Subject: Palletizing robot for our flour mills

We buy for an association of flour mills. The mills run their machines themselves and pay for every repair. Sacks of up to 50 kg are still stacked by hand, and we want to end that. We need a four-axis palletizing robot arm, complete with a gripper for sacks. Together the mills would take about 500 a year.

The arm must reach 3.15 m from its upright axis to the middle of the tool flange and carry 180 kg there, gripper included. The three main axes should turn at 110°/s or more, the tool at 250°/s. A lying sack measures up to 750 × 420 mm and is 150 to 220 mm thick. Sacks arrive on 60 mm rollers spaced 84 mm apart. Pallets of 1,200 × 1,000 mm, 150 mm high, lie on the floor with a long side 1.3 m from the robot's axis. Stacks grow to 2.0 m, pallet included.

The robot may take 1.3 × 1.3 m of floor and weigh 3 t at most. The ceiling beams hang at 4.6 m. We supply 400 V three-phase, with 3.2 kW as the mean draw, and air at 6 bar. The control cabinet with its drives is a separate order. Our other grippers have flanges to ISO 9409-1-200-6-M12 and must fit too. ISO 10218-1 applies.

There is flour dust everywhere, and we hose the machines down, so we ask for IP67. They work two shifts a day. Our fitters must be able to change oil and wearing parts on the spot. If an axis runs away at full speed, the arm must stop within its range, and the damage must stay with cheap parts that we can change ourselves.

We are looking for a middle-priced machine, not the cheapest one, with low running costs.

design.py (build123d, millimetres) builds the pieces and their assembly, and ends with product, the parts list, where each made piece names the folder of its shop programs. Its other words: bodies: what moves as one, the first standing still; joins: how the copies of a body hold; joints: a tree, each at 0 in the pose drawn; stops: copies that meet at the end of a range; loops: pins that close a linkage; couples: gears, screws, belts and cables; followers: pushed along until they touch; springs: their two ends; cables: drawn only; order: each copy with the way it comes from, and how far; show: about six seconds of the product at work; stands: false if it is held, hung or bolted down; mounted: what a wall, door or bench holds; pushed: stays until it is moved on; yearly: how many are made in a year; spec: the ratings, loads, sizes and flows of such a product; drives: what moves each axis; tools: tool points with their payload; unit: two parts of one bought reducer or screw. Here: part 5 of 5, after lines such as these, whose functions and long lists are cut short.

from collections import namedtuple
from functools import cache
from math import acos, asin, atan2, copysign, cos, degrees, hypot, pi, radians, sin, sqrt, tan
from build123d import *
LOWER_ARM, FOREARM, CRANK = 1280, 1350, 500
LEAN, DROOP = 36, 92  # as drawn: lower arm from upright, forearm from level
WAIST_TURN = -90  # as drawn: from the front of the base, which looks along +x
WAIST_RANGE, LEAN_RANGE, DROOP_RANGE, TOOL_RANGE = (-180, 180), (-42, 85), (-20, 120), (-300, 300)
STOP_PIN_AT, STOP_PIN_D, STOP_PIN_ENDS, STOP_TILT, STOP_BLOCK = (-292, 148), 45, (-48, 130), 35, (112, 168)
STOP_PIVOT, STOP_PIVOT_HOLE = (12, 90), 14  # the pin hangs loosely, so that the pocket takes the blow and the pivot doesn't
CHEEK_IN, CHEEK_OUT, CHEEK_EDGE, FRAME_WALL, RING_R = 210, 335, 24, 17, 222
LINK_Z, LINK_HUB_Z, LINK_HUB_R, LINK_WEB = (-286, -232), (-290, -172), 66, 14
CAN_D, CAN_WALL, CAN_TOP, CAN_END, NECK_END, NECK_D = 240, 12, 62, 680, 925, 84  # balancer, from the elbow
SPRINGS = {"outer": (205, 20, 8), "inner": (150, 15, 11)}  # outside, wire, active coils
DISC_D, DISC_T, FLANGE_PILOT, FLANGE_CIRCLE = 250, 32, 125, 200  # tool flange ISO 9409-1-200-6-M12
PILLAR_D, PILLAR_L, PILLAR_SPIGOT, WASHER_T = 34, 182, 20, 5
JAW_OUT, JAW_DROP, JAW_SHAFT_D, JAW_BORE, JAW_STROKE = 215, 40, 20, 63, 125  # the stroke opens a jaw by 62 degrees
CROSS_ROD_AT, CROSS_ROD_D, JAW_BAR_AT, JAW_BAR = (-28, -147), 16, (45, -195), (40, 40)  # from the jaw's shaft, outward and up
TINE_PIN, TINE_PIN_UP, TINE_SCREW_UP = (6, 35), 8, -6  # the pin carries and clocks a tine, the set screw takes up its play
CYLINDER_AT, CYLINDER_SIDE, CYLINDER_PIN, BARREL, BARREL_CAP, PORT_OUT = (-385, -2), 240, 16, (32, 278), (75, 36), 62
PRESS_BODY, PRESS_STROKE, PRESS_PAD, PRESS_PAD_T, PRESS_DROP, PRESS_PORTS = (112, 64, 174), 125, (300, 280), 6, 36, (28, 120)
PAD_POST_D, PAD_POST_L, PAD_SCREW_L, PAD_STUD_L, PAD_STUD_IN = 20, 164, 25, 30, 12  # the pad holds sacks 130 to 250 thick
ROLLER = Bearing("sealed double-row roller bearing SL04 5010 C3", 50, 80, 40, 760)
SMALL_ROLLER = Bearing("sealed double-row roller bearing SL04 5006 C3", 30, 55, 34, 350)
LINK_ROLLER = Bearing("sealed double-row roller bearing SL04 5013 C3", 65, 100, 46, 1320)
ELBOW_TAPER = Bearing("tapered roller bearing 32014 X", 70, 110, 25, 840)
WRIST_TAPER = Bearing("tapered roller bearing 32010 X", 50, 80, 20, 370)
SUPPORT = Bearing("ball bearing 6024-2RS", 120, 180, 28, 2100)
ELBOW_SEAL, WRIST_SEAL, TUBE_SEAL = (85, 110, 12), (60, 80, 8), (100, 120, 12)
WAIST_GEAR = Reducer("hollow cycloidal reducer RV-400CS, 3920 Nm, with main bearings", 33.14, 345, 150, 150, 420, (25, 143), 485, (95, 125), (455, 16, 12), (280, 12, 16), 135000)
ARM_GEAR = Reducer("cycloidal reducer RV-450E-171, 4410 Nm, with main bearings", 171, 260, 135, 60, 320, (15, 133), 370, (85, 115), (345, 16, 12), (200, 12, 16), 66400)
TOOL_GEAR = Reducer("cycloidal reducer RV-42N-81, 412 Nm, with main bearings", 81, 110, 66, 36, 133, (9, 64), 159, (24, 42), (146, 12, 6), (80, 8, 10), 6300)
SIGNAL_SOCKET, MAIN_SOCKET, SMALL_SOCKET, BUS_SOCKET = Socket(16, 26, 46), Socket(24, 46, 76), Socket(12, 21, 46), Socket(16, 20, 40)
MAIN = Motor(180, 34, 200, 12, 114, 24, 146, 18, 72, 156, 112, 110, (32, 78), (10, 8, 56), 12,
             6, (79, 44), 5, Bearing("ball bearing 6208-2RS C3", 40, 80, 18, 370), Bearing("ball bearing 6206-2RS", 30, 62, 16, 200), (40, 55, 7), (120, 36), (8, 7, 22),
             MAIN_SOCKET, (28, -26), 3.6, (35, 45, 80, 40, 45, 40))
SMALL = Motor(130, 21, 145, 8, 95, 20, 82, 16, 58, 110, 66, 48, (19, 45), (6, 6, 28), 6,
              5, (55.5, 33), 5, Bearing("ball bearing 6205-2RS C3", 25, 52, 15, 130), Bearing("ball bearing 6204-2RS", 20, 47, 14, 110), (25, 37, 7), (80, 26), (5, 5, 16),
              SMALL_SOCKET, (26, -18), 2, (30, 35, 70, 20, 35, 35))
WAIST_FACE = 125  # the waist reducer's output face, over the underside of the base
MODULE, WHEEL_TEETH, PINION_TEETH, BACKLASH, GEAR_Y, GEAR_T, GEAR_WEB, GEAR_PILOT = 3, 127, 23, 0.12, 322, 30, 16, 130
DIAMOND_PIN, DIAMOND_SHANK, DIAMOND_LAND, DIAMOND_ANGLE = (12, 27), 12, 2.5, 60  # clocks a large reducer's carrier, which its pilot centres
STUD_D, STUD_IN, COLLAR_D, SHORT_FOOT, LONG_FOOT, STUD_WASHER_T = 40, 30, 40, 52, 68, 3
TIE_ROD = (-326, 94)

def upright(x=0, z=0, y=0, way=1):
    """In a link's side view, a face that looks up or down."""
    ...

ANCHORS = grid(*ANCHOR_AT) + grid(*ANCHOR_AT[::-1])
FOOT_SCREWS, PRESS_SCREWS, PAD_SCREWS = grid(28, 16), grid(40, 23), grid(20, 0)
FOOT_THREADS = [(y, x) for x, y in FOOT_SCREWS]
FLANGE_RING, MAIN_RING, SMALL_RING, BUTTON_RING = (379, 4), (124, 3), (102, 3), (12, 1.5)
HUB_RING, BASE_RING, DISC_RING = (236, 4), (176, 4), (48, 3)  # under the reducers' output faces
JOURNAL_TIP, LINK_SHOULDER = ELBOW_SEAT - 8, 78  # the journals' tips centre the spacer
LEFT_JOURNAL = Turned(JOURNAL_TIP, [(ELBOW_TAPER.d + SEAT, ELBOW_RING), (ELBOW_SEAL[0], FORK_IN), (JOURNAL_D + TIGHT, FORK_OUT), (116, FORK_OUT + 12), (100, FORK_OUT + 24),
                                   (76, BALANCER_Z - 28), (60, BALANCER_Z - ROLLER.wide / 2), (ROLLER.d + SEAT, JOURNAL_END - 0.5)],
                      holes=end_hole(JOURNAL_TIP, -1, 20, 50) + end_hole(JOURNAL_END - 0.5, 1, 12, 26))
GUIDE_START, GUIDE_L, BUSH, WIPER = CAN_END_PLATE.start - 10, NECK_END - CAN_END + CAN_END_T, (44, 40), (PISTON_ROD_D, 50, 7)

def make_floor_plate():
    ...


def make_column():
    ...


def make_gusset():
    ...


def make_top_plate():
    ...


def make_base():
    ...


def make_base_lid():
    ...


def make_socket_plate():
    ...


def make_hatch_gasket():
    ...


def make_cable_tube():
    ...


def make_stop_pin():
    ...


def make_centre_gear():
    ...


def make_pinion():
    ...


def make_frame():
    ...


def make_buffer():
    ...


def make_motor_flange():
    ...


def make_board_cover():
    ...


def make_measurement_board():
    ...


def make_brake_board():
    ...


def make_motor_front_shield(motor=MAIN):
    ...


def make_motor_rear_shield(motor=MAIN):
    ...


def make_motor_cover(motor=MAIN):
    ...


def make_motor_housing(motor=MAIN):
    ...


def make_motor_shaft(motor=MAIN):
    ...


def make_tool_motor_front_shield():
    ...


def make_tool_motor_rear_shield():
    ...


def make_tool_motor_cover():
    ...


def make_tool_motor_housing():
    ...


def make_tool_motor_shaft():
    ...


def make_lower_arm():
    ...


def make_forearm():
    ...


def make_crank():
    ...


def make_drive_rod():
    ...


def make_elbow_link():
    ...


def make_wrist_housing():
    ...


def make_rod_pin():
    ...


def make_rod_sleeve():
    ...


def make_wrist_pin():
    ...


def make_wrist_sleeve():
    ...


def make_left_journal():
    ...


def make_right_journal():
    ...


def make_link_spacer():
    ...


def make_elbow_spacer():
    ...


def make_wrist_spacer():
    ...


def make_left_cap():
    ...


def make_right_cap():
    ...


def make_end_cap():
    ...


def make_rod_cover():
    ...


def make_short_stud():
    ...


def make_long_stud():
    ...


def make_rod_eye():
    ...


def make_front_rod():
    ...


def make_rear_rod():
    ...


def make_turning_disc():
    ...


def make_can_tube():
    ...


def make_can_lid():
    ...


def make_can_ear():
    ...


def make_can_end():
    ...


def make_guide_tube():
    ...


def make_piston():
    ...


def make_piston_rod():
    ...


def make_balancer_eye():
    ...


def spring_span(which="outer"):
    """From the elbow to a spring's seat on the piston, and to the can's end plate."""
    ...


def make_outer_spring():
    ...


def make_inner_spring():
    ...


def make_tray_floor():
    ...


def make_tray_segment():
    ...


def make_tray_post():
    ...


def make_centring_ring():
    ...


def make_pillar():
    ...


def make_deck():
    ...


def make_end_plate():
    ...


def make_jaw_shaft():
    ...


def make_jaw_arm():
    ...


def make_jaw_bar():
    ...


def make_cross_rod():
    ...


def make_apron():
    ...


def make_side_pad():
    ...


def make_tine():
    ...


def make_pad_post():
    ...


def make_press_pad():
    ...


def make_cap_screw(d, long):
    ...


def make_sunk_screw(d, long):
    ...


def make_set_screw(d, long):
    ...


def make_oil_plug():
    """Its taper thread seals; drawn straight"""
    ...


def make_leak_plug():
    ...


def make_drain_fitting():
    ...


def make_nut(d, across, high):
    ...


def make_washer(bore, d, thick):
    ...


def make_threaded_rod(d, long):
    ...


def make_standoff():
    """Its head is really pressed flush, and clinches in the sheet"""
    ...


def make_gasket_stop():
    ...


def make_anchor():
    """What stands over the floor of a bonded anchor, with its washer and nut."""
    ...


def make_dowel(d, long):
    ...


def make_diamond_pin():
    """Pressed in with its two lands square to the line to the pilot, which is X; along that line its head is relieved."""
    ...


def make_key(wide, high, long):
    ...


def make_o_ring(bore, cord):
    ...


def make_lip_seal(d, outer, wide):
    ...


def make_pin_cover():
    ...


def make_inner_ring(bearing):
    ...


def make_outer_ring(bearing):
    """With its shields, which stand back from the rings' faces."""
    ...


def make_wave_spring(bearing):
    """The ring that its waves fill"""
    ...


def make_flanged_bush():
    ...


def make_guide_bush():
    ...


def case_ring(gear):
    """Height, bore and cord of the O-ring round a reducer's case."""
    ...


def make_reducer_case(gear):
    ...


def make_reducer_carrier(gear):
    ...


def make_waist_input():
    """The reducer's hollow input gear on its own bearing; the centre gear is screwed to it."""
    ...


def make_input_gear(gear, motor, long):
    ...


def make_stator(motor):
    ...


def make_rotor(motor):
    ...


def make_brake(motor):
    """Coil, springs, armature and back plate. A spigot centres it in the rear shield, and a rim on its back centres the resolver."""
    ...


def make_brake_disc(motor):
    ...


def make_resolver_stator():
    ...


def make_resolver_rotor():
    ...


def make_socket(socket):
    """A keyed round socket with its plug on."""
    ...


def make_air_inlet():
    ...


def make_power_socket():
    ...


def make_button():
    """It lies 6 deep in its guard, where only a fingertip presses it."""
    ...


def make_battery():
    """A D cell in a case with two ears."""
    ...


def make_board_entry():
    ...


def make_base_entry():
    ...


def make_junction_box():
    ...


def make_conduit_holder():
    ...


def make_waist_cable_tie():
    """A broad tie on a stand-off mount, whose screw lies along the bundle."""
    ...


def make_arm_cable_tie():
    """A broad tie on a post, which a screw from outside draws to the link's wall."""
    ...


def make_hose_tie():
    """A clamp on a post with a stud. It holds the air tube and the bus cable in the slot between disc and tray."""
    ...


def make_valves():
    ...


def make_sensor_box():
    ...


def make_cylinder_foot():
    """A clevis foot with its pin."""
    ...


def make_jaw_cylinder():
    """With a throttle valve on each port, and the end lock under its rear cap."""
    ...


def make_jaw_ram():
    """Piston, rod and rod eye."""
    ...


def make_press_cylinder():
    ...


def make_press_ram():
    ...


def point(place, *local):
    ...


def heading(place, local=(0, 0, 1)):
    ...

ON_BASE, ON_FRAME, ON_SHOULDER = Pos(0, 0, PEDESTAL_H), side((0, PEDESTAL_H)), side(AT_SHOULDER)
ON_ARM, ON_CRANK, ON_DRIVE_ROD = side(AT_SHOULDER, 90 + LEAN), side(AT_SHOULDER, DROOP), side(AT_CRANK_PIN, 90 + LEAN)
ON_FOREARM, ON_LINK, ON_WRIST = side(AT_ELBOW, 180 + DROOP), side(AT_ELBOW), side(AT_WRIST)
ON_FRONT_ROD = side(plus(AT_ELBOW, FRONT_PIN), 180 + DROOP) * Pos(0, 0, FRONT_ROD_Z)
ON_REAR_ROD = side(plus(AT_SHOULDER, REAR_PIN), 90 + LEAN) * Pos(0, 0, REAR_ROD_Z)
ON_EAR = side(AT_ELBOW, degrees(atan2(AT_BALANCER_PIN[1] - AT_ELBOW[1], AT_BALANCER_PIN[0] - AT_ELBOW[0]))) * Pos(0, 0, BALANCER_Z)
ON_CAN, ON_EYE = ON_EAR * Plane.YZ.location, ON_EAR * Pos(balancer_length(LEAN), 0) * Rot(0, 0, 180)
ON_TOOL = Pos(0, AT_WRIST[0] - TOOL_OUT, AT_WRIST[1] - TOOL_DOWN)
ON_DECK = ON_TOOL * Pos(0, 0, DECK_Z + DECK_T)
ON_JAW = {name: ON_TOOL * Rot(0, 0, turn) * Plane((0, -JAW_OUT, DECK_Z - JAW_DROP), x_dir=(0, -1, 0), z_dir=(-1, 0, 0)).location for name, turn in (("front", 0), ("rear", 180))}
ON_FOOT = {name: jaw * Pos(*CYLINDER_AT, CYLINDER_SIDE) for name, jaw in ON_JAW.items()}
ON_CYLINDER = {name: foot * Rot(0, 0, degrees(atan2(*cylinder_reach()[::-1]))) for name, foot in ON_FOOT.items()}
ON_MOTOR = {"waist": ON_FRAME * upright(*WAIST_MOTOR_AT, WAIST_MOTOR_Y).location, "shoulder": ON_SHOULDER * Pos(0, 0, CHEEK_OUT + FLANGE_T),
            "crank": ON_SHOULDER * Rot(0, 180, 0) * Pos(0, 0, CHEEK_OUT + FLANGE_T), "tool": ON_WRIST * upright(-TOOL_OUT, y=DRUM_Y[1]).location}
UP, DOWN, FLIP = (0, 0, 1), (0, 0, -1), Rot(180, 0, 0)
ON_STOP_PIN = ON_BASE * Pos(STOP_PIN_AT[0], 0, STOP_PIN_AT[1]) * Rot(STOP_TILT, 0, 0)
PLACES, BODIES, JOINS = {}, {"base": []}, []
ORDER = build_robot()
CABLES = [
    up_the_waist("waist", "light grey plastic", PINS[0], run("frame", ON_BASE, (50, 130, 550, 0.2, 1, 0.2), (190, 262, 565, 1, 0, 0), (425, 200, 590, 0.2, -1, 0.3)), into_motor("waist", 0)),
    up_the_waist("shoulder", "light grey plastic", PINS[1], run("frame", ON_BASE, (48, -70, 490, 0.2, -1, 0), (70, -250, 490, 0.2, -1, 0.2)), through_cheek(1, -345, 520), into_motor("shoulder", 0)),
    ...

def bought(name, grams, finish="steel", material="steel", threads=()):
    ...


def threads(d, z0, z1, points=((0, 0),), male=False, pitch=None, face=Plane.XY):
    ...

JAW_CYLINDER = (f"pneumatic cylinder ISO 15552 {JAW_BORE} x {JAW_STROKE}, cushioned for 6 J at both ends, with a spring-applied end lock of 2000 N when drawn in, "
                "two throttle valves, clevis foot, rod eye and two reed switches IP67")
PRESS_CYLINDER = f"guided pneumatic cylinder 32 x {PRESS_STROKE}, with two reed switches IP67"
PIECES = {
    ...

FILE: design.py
    "Jaw cylinder foot": bought(JAW_CYLINDER, 370, "aluminium", "aluminium", threads(6, JAW_DROP - CYLINDER_AT[1], JAW_DROP - CYLINDER_AT[1] - 11, FOOT_THREADS, face=upright())),
    "Jaw cylinder": bought(JAW_CYLINDER, 2200, "aluminium", "aluminium"), "Jaw ram": bought(JAW_CYLINDER, 1000, "chrome"),
    "Press cylinder": bought(PRESS_CYLINDER, 2400, "aluminium", "aluminium", threads(8, 0, 18, PRESS_SCREWS)),
    "Press ram": bought(PRESS_CYLINDER, 1300, "chrome", threads=threads(8, -PRESS_DROP, 12 - PRESS_DROP, PAD_SCREWS)),
    "Anchor": {**bought("bonded anchor M24 with washer and nut", 420, "zinc steel"), "hosted": True},
    "Base bolt": bought("socket cap screw M24 x 90, ISO 4762 class 10.9", 450, "zinc steel", threads=threads(24, -30, -90, male=True)),
    "Diamond pin": bought("hardened diamond locating pin {} x {}, shank p6, head f6".format(*DIAMOND_PIN), 19),
    "Eye stud": bought("stud bolt DIN 976 M20 x 50, class 10.9", 105, "blackened steel", threads=threads(20, 0, -50, male=True)),
    **{name: {"bought": size} for name, size in {
        "Base washer": "ISO7089 M24", "Base dowel": "ISO2338 16x40", "Dowel": "ISO2338 12x24", "Disc dowel": "ISO2338 6x20", "Tie rod": f"ROD M20x{TIE_ROD[1] - TIE_ROD[0]}",
        "Tie rod nut": "ISO4032 M20", "Lock nut": "ISO4035 M20", "Socket nut": "ISO4035 M16x1.5", "Tine set screw": "ISO4026 M8x12", "Shaft set screw": "ISO4026 M6x16",
        "Tine pin": "ISO2338 {}x{}".format(*TINE_PIN), "Stop pivot": "ISO2338 {}x{}".format(*STOP_PIVOT),
        "Cover screw": "ISO10642 M12x35", "Stud screw": "ISO10642 M12x110", "Stud washer": "ISO7089 M20",
        "Pad screw": f"ISO10642 M8x{PAD_SCREW_L}", "Pad stud": f"ROD M8x{PAD_STUD_L}",
        "Foot screw": "ISO10642 M6x20", "Earth screw": "ISO4762 M6x12", "Earth nut": "ISO4032 M6", "Button nut": "ISO4035 M12x1"}.items()},
    # Screws are class 12.9 in the reducers, 10.9 in the studs and 8.8 elsewhere, and go in with thread locker
    **{name: {"bought": "ISO4762 " + name.split()[1], "finish": "zinc steel"} for name in PLACES if name.startswith("Screw ")}}
PIECES["Left journal"]["threads"] = threads(20, JOURNAL_TIP, JOURNAL_TIP + LEFT_JOURNAL.holes[0].depth)


def joint(name, on_body, moves, place, kind="hinge", along=UP, **more):
    return {"name": name, "type": kind, "on": on_body, "moves": moves, "at": point(place), "axis": heading(place, along), **more}


def loop(first, second, place):
    return {"between": [first, second], "at": point(place), "axis": heading(place)}


def from_pose(limits, pose):
    return [limit - pose for limit in limits]


# The controller keeps the two arms at least 20 degrees apart, so each runs through its range with the other set to suit.
JOINTS = [
    joint("waist", "base", "frame", ON_BASE * Pos(0, 0, WAIST_FACE + WAIST_GEAR.long / 2), range=from_pose(WAIST_RANGE, WAIST_TURN)),
    joint("shoulder", "frame", "lower arm", ON_SHOULDER * Pos(0, 0, CHEEK_IN), range=from_pose(LEAN_RANGE, LEAN), after={"crank": sum(LEAN_RANGE) / 2 - DROOP}),
    joint("crank", "frame", "crank", ON_SHOULDER * Pos(0, 0, -CHEEK_IN), range=from_pose(DROOP_RANGE, DROOP), after={"shoulder": sum(DROOP_RANGE) / 2 - LEAN}),
    joint("elbow", "lower arm", "forearm", ON_FOREARM),
    joint("crank pin", "crank", "drive rod", ON_DRIVE_ROD),
    joint("link", "lower arm", "elbow link", ON_LINK * Pos(0, 0, sum(LINK_HUB_Z) / 2)),
    joint("rear rod", "frame", "rear rod", ON_REAR_ROD),
    joint("front rod", "elbow link", "front rod", ON_FRONT_ROD),
    joint("wrist", "forearm", "wrist", ON_WRIST),
    joint("tool", "wrist", "tool", ON_TOOL * Pos(0, 0, 2 * DISC_T), range=list(TOOL_RANGE)),
    joint("can", "lower arm", "can", ON_EAR),
    joint("piston", "can", "piston", ON_CAN * Pos(0, 0, CAN_END), "slide"),
    joint("centre gear", "frame", "centre gear", ON_BASE * Pos(0, 0, WAIST_FACE + WAIST_GEAR.long)),
    joint("stop pin", "base", "stop pin", ON_STOP_PIN, along=(-1, 0, 0), range=[0, 2 * STOP_TILT], holds_by="load"),
    *(joint(axis + " rotor", "wrist" if axis == "tool" else "frame", axis + " rotor", at) for axis, at in ON_MOTOR.items()),
    *(each for name, at in ON_JAW.items() for each in (
        joint(name + " jaw", "tool", name + " jaw", at),
        joint(name + " cylinder", "tool", name + " cylinder", ON_FOOT[name]),
        joint(name + " ram", name + " cylinder", name + " ram", ON_CYLINDER[name] * Pos(BARREL[1], 0), "slide", (1, 0, 0), range=[0, JAW_STROKE]))),
    joint("press", "tool", "press", ON_DECK, "slide", DOWN, range=[0, PRESS_STROKE])]
LOOPS = [loop("drive rod", "forearm", ON_DRIVE_ROD * Pos(LOWER_ARM, 0)), loop("rear rod", "elbow link", ON_REAR_ROD * Pos(LOWER_ARM, 0)),
         loop("front rod", "wrist", ON_FRONT_ROD * Pos(FOREARM, 0)), loop("piston", "frame", ON_EYE),
         *(loop(name + " ram", name + " jaw", at * Pos(*CROSS_ROD_AT, CYLINDER_SIDE)) for name, at in ON_JAW.items())]


def jaws(stroke):
    return {name + " ram": stroke for name in ON_JAW}


def copies(name, piece):
    return [place * piece for place in PLACES[name]]


if __name__ == "__main__":
    assembly = Compound(children=[
        *copies("Floor plate", make_floor_plate()),  # Floor plate
        *copies("Column", make_column()),  # Column
        *copies("Gusset", make_gusset()),  # Gusset
        *copies("Top plate", make_top_plate()),  # Top plate
        *copies("Base", make_base()),  # Base
        *copies("Base lid", make_base_lid()),  # Base lid
        *copies("Socket plate", make_socket_plate()),  # Socket plate
        *copies("Hatch gasket", make_hatch_gasket()),  # Hatch gasket
        *copies("Cable tube", make_cable_tube()),  # Cable tube
        *copies("Stop pin", make_stop_pin()),  # Stop pin
        *copies("Centre gear", make_centre_gear()),  # Centre gear
        *copies("Pinion", make_pinion()),  # Pinion
        *copies("Frame", make_frame()),  # Frame
        *copies("Motor flange", make_motor_flange()),  # Motor flange
        *copies("Board cover", make_board_cover()),  # Board cover
        *copies("Measurement board", make_measurement_board()),  # Measurement board
        *copies("Brake board", make_brake_board()),  # Brake board
        *copies("Motor front shield", make_motor_front_shield()),  # Motor front shield
        *copies("Motor housing", make_motor_housing()),  # Motor housing
        *copies("Motor rear shield", make_motor_rear_shield()),  # Motor rear shield
        *copies("Motor cover", make_motor_cover()),  # Motor cover
        *copies("Motor shaft", make_motor_shaft()),  # Motor shaft
        *copies("Tool motor front shield", make_tool_motor_front_shield()),  # Tool motor front shield
        *copies("Tool motor housing", make_tool_motor_housing()),  # Tool motor housing
        *copies("Tool motor rear shield", make_tool_motor_rear_shield()),  # Tool motor rear shield
        *copies("Tool motor cover", make_tool_motor_cover()),  # Tool motor cover
        *copies("Tool motor shaft", make_tool_motor_shaft()),  # Tool motor shaft
        *copies("Lower arm", make_lower_arm()),  # Lower arm
        *copies("Crank", make_crank()),  # Crank
        *copies("Drive rod", make_drive_rod()),  # Drive rod
        *copies("Rod pin", make_rod_pin()),  # Rod pin
        *copies("Rod sleeve", make_rod_sleeve()),  # Rod sleeve
        *copies("Forearm", make_forearm()),  # Forearm
        *copies("Left journal", make_left_journal()),  # Left journal
        *copies("Right journal", make_right_journal()),  # Right journal
        *copies("Left cap", make_left_cap()),  # Left cap
        *copies("Right cap", make_right_cap()),  # Right cap
        *copies("Elbow link", make_elbow_link()),  # Elbow link
        *copies("Link spacer", make_link_spacer()),  # Link spacer
        *copies("Elbow spacer", make_elbow_spacer()),  # Elbow spacer
        *copies("Front rod", make_front_rod()),  # Front rod
        *copies("Rear rod", make_rear_rod()),  # Rear rod
        *copies("Rod eye", make_rod_eye()),  # Rod eye
        *copies("Short stud", make_short_stud()),  # Short stud
        *copies("Long stud", make_long_stud()),  # Long stud
        *copies("End cap", make_end_cap()),  # End cap
        *copies("Rod cover", make_rod_cover()),  # Rod cover
        *copies("Wrist housing", make_wrist_housing()),  # Wrist housing
        *copies("Wrist pin", make_wrist_pin()),  # Wrist pin
        *copies("Wrist sleeve", make_wrist_sleeve()),  # Wrist sleeve
        *copies("Wrist spacer", make_wrist_spacer()),  # Wrist spacer
        *copies("Turning disc", make_turning_disc()),  # Turning disc
        *copies("Can tube", make_can_tube()),  # Can tube
        *copies("Can lid", make_can_lid()),  # Can lid
        *copies("Can ear", make_can_ear()),  # Can ear
        *copies("Can end", make_can_end()),  # Can end
        *copies("Guide tube", make_guide_tube()),  # Guide tube
        *copies("Piston", make_piston()),  # Piston
        *copies("Piston rod", make_piston_rod()),  # Piston rod
        *copies("Balancer eye", make_balancer_eye()),  # Balancer eye
        *copies("Outer spring", make_outer_spring()),  # Outer spring
        *copies("Inner spring", make_inner_spring()),  # Inner spring
        *copies("Tray floor", make_tray_floor()),  # Tray floor
        *copies("Tray segment", make_tray_segment()),  # Tray segment
        *copies("Tray post", make_tray_post()),  # Tray post
        *copies("Centring ring", make_centring_ring()),  # Centring ring
        *copies("Pillar", make_pillar()),  # Pillar
        *copies("Deck", make_deck()),  # Deck
        *copies("End plate", make_end_plate()),  # End plate
        *copies("Jaw shaft", make_jaw_shaft()),  # Jaw shaft
        *copies("Jaw arm", make_jaw_arm()),  # Jaw arm
        *copies("Jaw bar", make_jaw_bar()),  # Jaw bar
        *copies("Cross rod", make_cross_rod()),  # Cross rod
        *copies("Apron", make_apron()),  # Apron
        *copies("Side pad", make_side_pad()),  # Side pad
        *copies("Tine", make_tine()),  # Tine
        *copies("Pad post", make_pad_post()),  # Pad post
        *copies("Press pad", make_press_pad()),  # Press pad
        *copies("Waist reducer case", make_reducer_case(WAIST_GEAR)),  # Waist reducer case
        *copies("Waist reducer carrier", make_reducer_carrier(WAIST_GEAR)),  # Waist reducer carrier
        *copies("Waist reducer input", make_waist_input()),  # Waist reducer input
        *copies("Waist reducer O-ring", make_o_ring(*case_ring(WAIST_GEAR)[1:])),  # Waist reducer O-ring
        *copies("Arm reducer case", make_reducer_case(ARM_GEAR)),  # Arm reducer case
        *copies("Arm reducer carrier", make_reducer_carrier(ARM_GEAR)),  # Arm reducer carrier
        *copies("Arm reducer input gear", make_input_gear(ARM_GEAR, MAIN, 150)),  # Arm reducer input gear
        *copies("Arm reducer O-ring", make_o_ring(*case_ring(ARM_GEAR)[1:])),  # Arm reducer O-ring
        *copies("Tool reducer case", make_reducer_case(TOOL_GEAR)),  # Tool reducer case
        *copies("Tool reducer carrier", make_reducer_carrier(TOOL_GEAR)),  # Tool reducer carrier
        *copies("Tool reducer input gear", make_input_gear(TOOL_GEAR, SMALL, 76)),  # Tool reducer input gear
        *copies("Tool reducer O-ring", make_o_ring(*case_ring(TOOL_GEAR)[1:])),  # Tool reducer O-ring
        *copies("Motor stator", make_stator(MAIN)),  # Motor stator
        *copies("Motor rotor", make_rotor(MAIN)),  # Motor rotor
        *copies("Motor brake", make_brake(MAIN)),  # Motor brake
        *copies("Motor brake disc", make_brake_disc(MAIN)),  # Motor brake disc
        *copies("Motor front bearing inner ring", make_inner_ring(MAIN.front_bearing)),  # Motor front bearing inner ring
        *copies("Motor front bearing outer ring", make_outer_ring(MAIN.front_bearing)),  # Motor front bearing outer ring
        *copies("Motor rear bearing inner ring", make_inner_ring(MAIN.rear_bearing)),  # Motor rear bearing inner ring
        *copies("Motor rear bearing outer ring", make_outer_ring(MAIN.rear_bearing)),  # Motor rear bearing outer ring
        *copies("Motor wave spring", make_wave_spring(MAIN.rear_bearing)),  # Motor wave spring
        *copies("Motor shaft seal", make_lip_seal(*MAIN.seal)),  # Motor shaft seal
        *copies("Motor key", make_key(*MAIN.key)),  # Motor key
        *copies("Motor brake key", make_key(*MAIN.brake_key)),  # Motor brake key
        *copies("Motor O-ring", make_o_ring(*MAIN_RING)),  # Motor O-ring
        *copies("Motor cover screw", make_sunk_screw(MAIN.small, MAIN.screws[2])),  # Motor cover screw
        *copies("Motor front screw", make_sunk_screw(MAIN.tie, MAIN.screws[5])),  # Motor front screw
        *copies("Tool motor stator", make_stator(SMALL)),  # Tool motor stator
        *copies("Tool motor rotor", make_rotor(SMALL)),  # Tool motor rotor
        *copies("Tool motor brake", make_brake(SMALL)),  # Tool motor brake
        *copies("Tool motor brake disc", make_brake_disc(SMALL)),  # Tool motor brake disc
        *copies("Tool motor front bearing inner ring", make_inner_ring(SMALL.front_bearing)),  # Tool motor front bearing inner ring
        *copies("Tool motor front bearing outer ring", make_outer_ring(SMALL.front_bearing)),  # Tool motor front bearing outer ring
        *copies("Tool motor rear bearing inner ring", make_inner_ring(SMALL.rear_bearing)),  # Tool motor rear bearing inner ring
        *copies("Tool motor rear bearing outer ring", make_outer_ring(SMALL.rear_bearing)),  # Tool motor rear bearing outer ring
        *copies("Tool motor wave spring", make_wave_spring(SMALL.rear_bearing)),  # Tool motor wave spring
        *copies("Tool motor shaft seal", make_lip_seal(*SMALL.seal)),  # Tool motor shaft seal
        *copies("Tool motor key", make_key(*SMALL.key)),  # Tool motor key
        *copies("Tool motor brake key", make_key(*SMALL.brake_key)),  # Tool motor brake key
        *copies("Tool motor O-ring", make_o_ring(*SMALL_RING)),  # Tool motor O-ring
        *copies("Tool motor cover screw", make_sunk_screw(SMALL.small, SMALL.screws[2])),  # Tool motor cover screw
        *copies("Tool motor front screw", make_sunk_screw(SMALL.tie, SMALL.screws[5])),  # Tool motor front screw
        *copies("Resolver stator", make_resolver_stator()),  # Resolver stator
        *copies("Resolver rotor", make_resolver_rotor()),  # Resolver rotor
        *copies("Support bearing inner ring", make_inner_ring(SUPPORT)),  # Support bearing inner ring
        *copies("Support bearing outer ring", make_outer_ring(SUPPORT)),  # Support bearing outer ring
        *copies("Elbow bearing inner ring", make_inner_ring(ELBOW_TAPER)),  # Elbow bearing inner ring
        *copies("Elbow bearing outer ring", make_outer_ring(ELBOW_TAPER)),  # Elbow bearing outer ring
        *copies("Wrist bearing inner ring", make_inner_ring(WRIST_TAPER)),  # Wrist bearing inner ring
        *copies("Wrist bearing outer ring", make_outer_ring(WRIST_TAPER)),  # Wrist bearing outer ring
        *copies("Roller bearing inner ring", make_inner_ring(ROLLER)),  # Roller bearing inner ring
        *copies("Roller bearing outer ring", make_outer_ring(ROLLER)),  # Roller bearing outer ring
        *copies("Link bearing inner ring", make_inner_ring(LINK_ROLLER)),  # Link bearing inner ring
        *copies("Link bearing outer ring", make_outer_ring(LINK_ROLLER)),  # Link bearing outer ring
        *copies("Rod bearing inner ring", make_inner_ring(SMALL_ROLLER)),  # Rod bearing inner ring
        *copies("Rod bearing outer ring", make_outer_ring(SMALL_ROLLER)),  # Rod bearing outer ring
        *copies("Guide bush", make_guide_bush()),  # Guide bush
        *copies("Jaw bush", make_flanged_bush()),  # Jaw bush
        *copies("Elbow seal", make_lip_seal(*ELBOW_SEAL)),  # Elbow seal
        *copies("Wrist seal", make_lip_seal(*WRIST_SEAL)),  # Wrist seal
        *copies("Pin cover", make_pin_cover()),  # Pin cover
        *copies("Rod wiper", make_lip_seal(*WIPER)),  # Rod wiper
        *copies("Cable tube seal", make_lip_seal(*TUBE_SEAL)),  # Cable tube seal
        *copies("Flange O-ring", make_o_ring(*FLANGE_RING)),  # Flange O-ring
        *copies("Hub O-ring", make_o_ring(*HUB_RING)),  # Hub O-ring
        *copies("Base O-ring", make_o_ring(*BASE_RING)),  # Base O-ring
        *copies("Disc O-ring", make_o_ring(*DISC_RING)),  # Disc O-ring
        *copies("Button O-ring", make_o_ring(*BUTTON_RING)),  # Button O-ring
        *copies("Oil plug", make_oil_plug()),  # Oil plug
        *copies("Leak plug", make_leak_plug()),  # Leak plug
        *copies("Drain fitting", make_drain_fitting()),  # Drain fitting
        *copies("Buffer", make_buffer()),  # Buffer
        *copies("Round socket", make_socket(SIGNAL_SOCKET)),  # Round socket
        *copies("Motor power socket", make_socket(MAIN_SOCKET)),  # Motor power socket
        *copies("Tool motor power socket", make_socket(SMALL_SOCKET)),  # Tool motor power socket
        *copies("Bus socket", make_socket(BUS_SOCKET)),  # Bus socket
        *copies("Power socket", make_power_socket()),  # Power socket
        *copies("Air inlet", make_air_inlet()),  # Air inlet
        *copies("Socket nut", make_nut(16, 24, 8)),  # Socket nut
        *copies("Earth screw", make_cap_screw(6, 12)),  # Earth screw
        *copies("Earth nut", make_nut(6, 10, 5.2)),  # Earth nut
        *copies("Gasket stop", make_gasket_stop()),  # Gasket stop
        *copies("Brake release button", make_button()),  # Brake release button
        *copies("Button nut", make_nut(12, 18, 6)),  # Button nut
        *copies("Cable entry", make_board_entry()),  # Cable entry
        *copies("Base cable entry", make_base_entry()),  # Base cable entry
        *copies("Battery", make_battery()),  # Battery
        *copies("Standoff", make_standoff()),  # Standoff
        *copies("Junction box", make_junction_box()),  # Junction box
        *copies("Conduit holder", make_conduit_holder()),  # Conduit holder
        *copies("Waist cable tie", make_waist_cable_tie()),  # Waist cable tie
        *copies("Arm cable tie", make_arm_cable_tie()),  # Arm cable tie
        *copies("Hose tie", make_hose_tie()),  # Hose tie
        *copies("Valve island", make_valves()),  # Valve island
        *copies("Sensor box", make_sensor_box()),  # Sensor box
        *copies("Jaw cylinder foot", make_cylinder_foot()),  # Jaw cylinder foot
        *copies("Jaw cylinder", make_jaw_cylinder()),  # Jaw cylinder
        *copies("Jaw ram", make_jaw_ram()),  # Jaw ram
        *copies("Press cylinder", make_press_cylinder()),  # Press cylinder
        *copies("Press ram", make_press_ram()),  # Press ram
        *copies("Anchor", make_anchor()),  # Anchor
        *copies("Base bolt", make_cap_screw(24, 90)),  # Base bolt
        *copies("Base washer", make_washer(25, 44, 4)),  # Base washer
        *copies("Stud washer", make_washer(21, 37, STUD_WASHER_T)),  # Stud washer
        *copies("Tool bolt washer", make_washer(13, 35, WASHER_T)),  # Tool bolt washer
        *copies("Cross rod washer", make_washer(8.4, 24, 2)),  # Cross rod washer
        *copies("Base dowel", make_dowel(16, 40)),  # Base dowel
        *copies("Stop pivot", make_dowel(*STOP_PIVOT)),  # Stop pivot
        *copies("Diamond pin", make_diamond_pin()),  # Diamond pin
        *copies("Dowel", make_dowel(12, 24)),  # Dowel
        *copies("Disc dowel", make_dowel(6, 20)),  # Disc dowel
        *copies("Tie rod", make_threaded_rod(20, TIE_ROD[1] - TIE_ROD[0])),  # Tie rod
        *copies("Tie rod nut", make_nut(20, 30, 18)),  # Tie rod nut
        *copies("Lock nut", make_nut(20, 30, 10)),  # Lock nut
        *copies("Eye stud", make_threaded_rod(20, 50)),  # Eye stud
        *copies("Tine set screw", make_set_screw(8, 12)),  # Tine set screw
        *copies("Tine pin", make_dowel(*TINE_PIN)),  # Tine pin
        *copies("Shaft set screw", make_set_screw(6, 16)),  # Shaft set screw
        *copies("Pad screw", make_sunk_screw(8, PAD_SCREW_L)),  # Pad screw
        *copies("Pad stud", make_threaded_rod(8, PAD_STUD_L)),  # Pad stud
        *copies("Foot screw", make_sunk_screw(6, 20)),  # Foot screw
        *copies("Cover screw", make_sunk_screw(12, 35)),  # Cover screw
        *copies("Stud screw", make_sunk_screw(12, 110)),  # Stud screw
        *copies("Screw M3x6", make_cap_screw(3, 6)),  # Screw M3x6
        *copies("Screw M3x8", make_cap_screw(3, 8)),  # Screw M3x8
        *copies("Screw M4x10", make_cap_screw(4, 10)),  # Screw M4x10
        *copies("Screw M5x12", make_cap_screw(5, 12)),  # Screw M5x12
        *copies("Screw M5x16", make_cap_screw(5, 16)),  # Screw M5x16
        *copies("Screw M5x30", make_cap_screw(5, 30)),  # Screw M5x30
        *copies("Screw M5x35", make_cap_screw(5, 35)),  # Screw M5x35
        *copies("Screw M5x45", make_cap_screw(5, 45)),  # Screw M5x45
        *copies("Screw M6x14", make_cap_screw(6, 14)),  # Screw M6x14
        *copies("Screw M6x16", make_cap_screw(6, 16)),  # Screw M6x16
        *copies("Screw M6x20", make_cap_screw(6, 20)),  # Screw M6x20
        *copies("Screw M6x30", make_cap_screw(6, 30)),  # Screw M6x30
        *copies("Screw M6x35", make_cap_screw(6, 35)),  # Screw M6x35
        *copies("Screw M8x20", make_cap_screw(8, 20)),  # Screw M8x20
        *copies("Screw M8x25", make_cap_screw(8, 25)),  # Screw M8x25
        *copies("Screw M8x30", make_cap_screw(8, 30)),  # Screw M8x30
        *copies("Screw M8x35", make_cap_screw(8, 35)),  # Screw M8x35
        *copies("Screw M10x30", make_cap_screw(10, 30)),  # Screw M10x30
        *copies("Screw M10x35", make_cap_screw(10, 35)),  # Screw M10x35
        *copies("Screw M12x30", make_cap_screw(12, 30)),  # Screw M12x30
        *copies("Screw M12x40", make_cap_screw(12, 40)),  # Screw M12x40
        *copies("Screw M12x45", make_cap_screw(12, 45)),  # Screw M12x45
        *copies("Screw M12x50", make_cap_screw(12, 50)),  # Screw M12x50
        *copies("Screw M12x220", make_cap_screw(12, 220)),  # Screw M12x220
        *copies("Screw M16x45", make_cap_screw(16, 45)),  # Screw M16x45
        *copies("Screw M16x55", make_cap_screw(16, 55)),  # Screw M16x55
        *copies("Screw M16x160", make_cap_screw(16, 160)),  # Screw M16x160
        *copies("Screw M20x45", make_cap_screw(20, 45)),  # Screw M20x45
        *copies("Screw M20x80", make_cap_screw(20, 80)),  # Screw M20x80
    ])

product = {
    "name": "Palletizing robot",
    "yearly": 500,
    "pieces": PIECES,
    "bodies": BODIES,
    "joins": JOINS,
    "joints": JOINTS,
    "loops": LOOPS,
    "stops": [{"joint": "stop pin", "at": at, "between": ["Stop pin-1", "Base-1"]} for at in (0, 2 * STOP_TILT)],
    "followers": [{"joint": "stop pin", "between": ["Stop pin-1", "Frame-1"], "pushed": True}],

    "couples": [
        {"follows": "centre gear", "drive": "waist", "ratio": -WAIST_GEAR.ratio, "between": ["Waist reducer input-1", "Waist reducer carrier-1"], "unit": True},
        {"follows": "waist rotor", "drive": "centre gear", "ratio": -WHEEL_TEETH / PINION_TEETH, "between": ["Pinion-1", "Centre gear-1"]},
        {"follows": "shoulder rotor", "drive": "shoulder", "ratio": ARM_GEAR.ratio, "between": ["Arm reducer input gear-1", "Arm reducer carrier-1"], "unit": True},
        {"follows": "crank rotor", "drive": "crank", "ratio": -ARM_GEAR.ratio, "between": ["Arm reducer input gear-2", "Arm reducer carrier-2"], "unit": True},
        {"follows": "tool rotor", "drive": "tool", "ratio": TOOL_GEAR.ratio, "between": ["Tool reducer input gear-1", "Tool reducer carrier-1"], "unit": True}],
    "drives": [  # the reducers' ratings; the jaws' cylinders at 6 bar, the press at 2.5
        {"joint": "waist", "by": ["Motor stator-1", "Motor rotor-1"], "rated": 3920, "peak": 9800, "speed": 130, "brake": True},
        {"joint": "shoulder", "by": ["Motor stator-2", "Motor rotor-2"], "rated": 4400, "peak": 11000, "speed": 130, "brake": True},
        {"joint": "crank", "by": ["Motor stator-3", "Motor rotor-3"], "rated": 4400, "peak": 11000, "speed": 130, "brake": True},
        {"joint": "tool", "by": ["Tool motor stator-1", "Tool motor rotor-1"], "rated": 412, "peak": 1029, "speed": 300, "brake": True},
        *({"joint": name + " ram", "by": [f"Jaw cylinder-{k}", f"Jaw ram-{k}"], "rated": 1680, "peak": 1870, "speed": 300} for k, name in enumerate(ON_JAW, 1)),
        {"joint": "press", "by": ["Press cylinder-1", "Press ram-1"], "rated": 150, "peak": 200, "speed": 400}],
    "tools": [{"on": "Turning disc-1", "at": point(ON_TOOL), "payload_kg": 180}],
    "springs": [{"copy": which.capitalize() + " spring-1", "from": ["piston", point(ON_CAN, 0, 0, spring_span(which)[0])], "to": ["can", point(ON_CAN, 0, 0, spring_span(which)[1])]} for which in SPRINGS],
    # Rails, all from the controller cabinet through the sockets on the base:
    #   3 x 400 V from four servo drives: 26 A and 69 A peak to each main motor (4 x 6 mm2), 5.7 A and 15 A peak to the tool motor (4 x 1.5 mm2).
    #   24 V, 4 A for the brakes: a core switched by the safety relay and a steady one for the release buttons, to the brake board.
    #   24 V, 0.3 A and RS-485 to the measurement board; with the cabinet off, a 3.6 V battery pulses the resolvers and counts their turns.
    #   24 V, 1 A and the gripper's bus, with 6 bar air beside it, to the junction box, and through the hose tray to valve island and sensor box.
    #   Earth: from the power socket to a screw of its own in the base, on to the socket plate, and as the fourth core to each motor.
    # Each winding has its own cable from the power socket to the motor's. Each resolver and thermistor share a lead of four pairs from the measurement board,
    # and each brake has one from the brake board, to the motor's signal socket. Each cylinder has two tubes from the valves and two reed switch leads to the sensor box.
    # The stop buttons are on cabinet and pendant: their relay cuts the drives and the switched core, and the brakes close.
    "cables": CABLES,
    "order": ORDER,  # really built with the lower arm upright, each link slung from a crane until its brake or rod holds it
    "show": [
        {"move": {"waist": 70, "shoulder": -16, "crank": -72, "tool": -70, **jaws(JAW_STROKE)}, "seconds": 1.3},
        {"move": {"shoulder": 26, "crank": -22}, "seconds": 0.8},
        {"move": {**jaws(0), "press": PRESS_STROKE}, "seconds": 0.7},
        {"move": {"shoulder": -30, "crank": -85}, "seconds": 0.9},
        {"move": {"waist": -20, "shoulder": 10, "crank": -42, "tool": 110}, "seconds": 1.3},
        {"move": {**jaws(JAW_STROKE), "press": 0}, "seconds": 0.7},
        {"move": {"waist": 0, "shoulder": 0, "crank": 0, "tool": 0, **jaws(0)}, "seconds": 1}],
    "stands": False,
    "mounted": ["Floor plate-1", *(f"Anchor-{k + 1}" for k in range(len(ANCHORS)))],
    # IP67 is asked of the robot and of the gripper's valves and switches
    "spec": {"grams": 2485000, "volts": 400, "watts": 3200, "ip": 67},
}
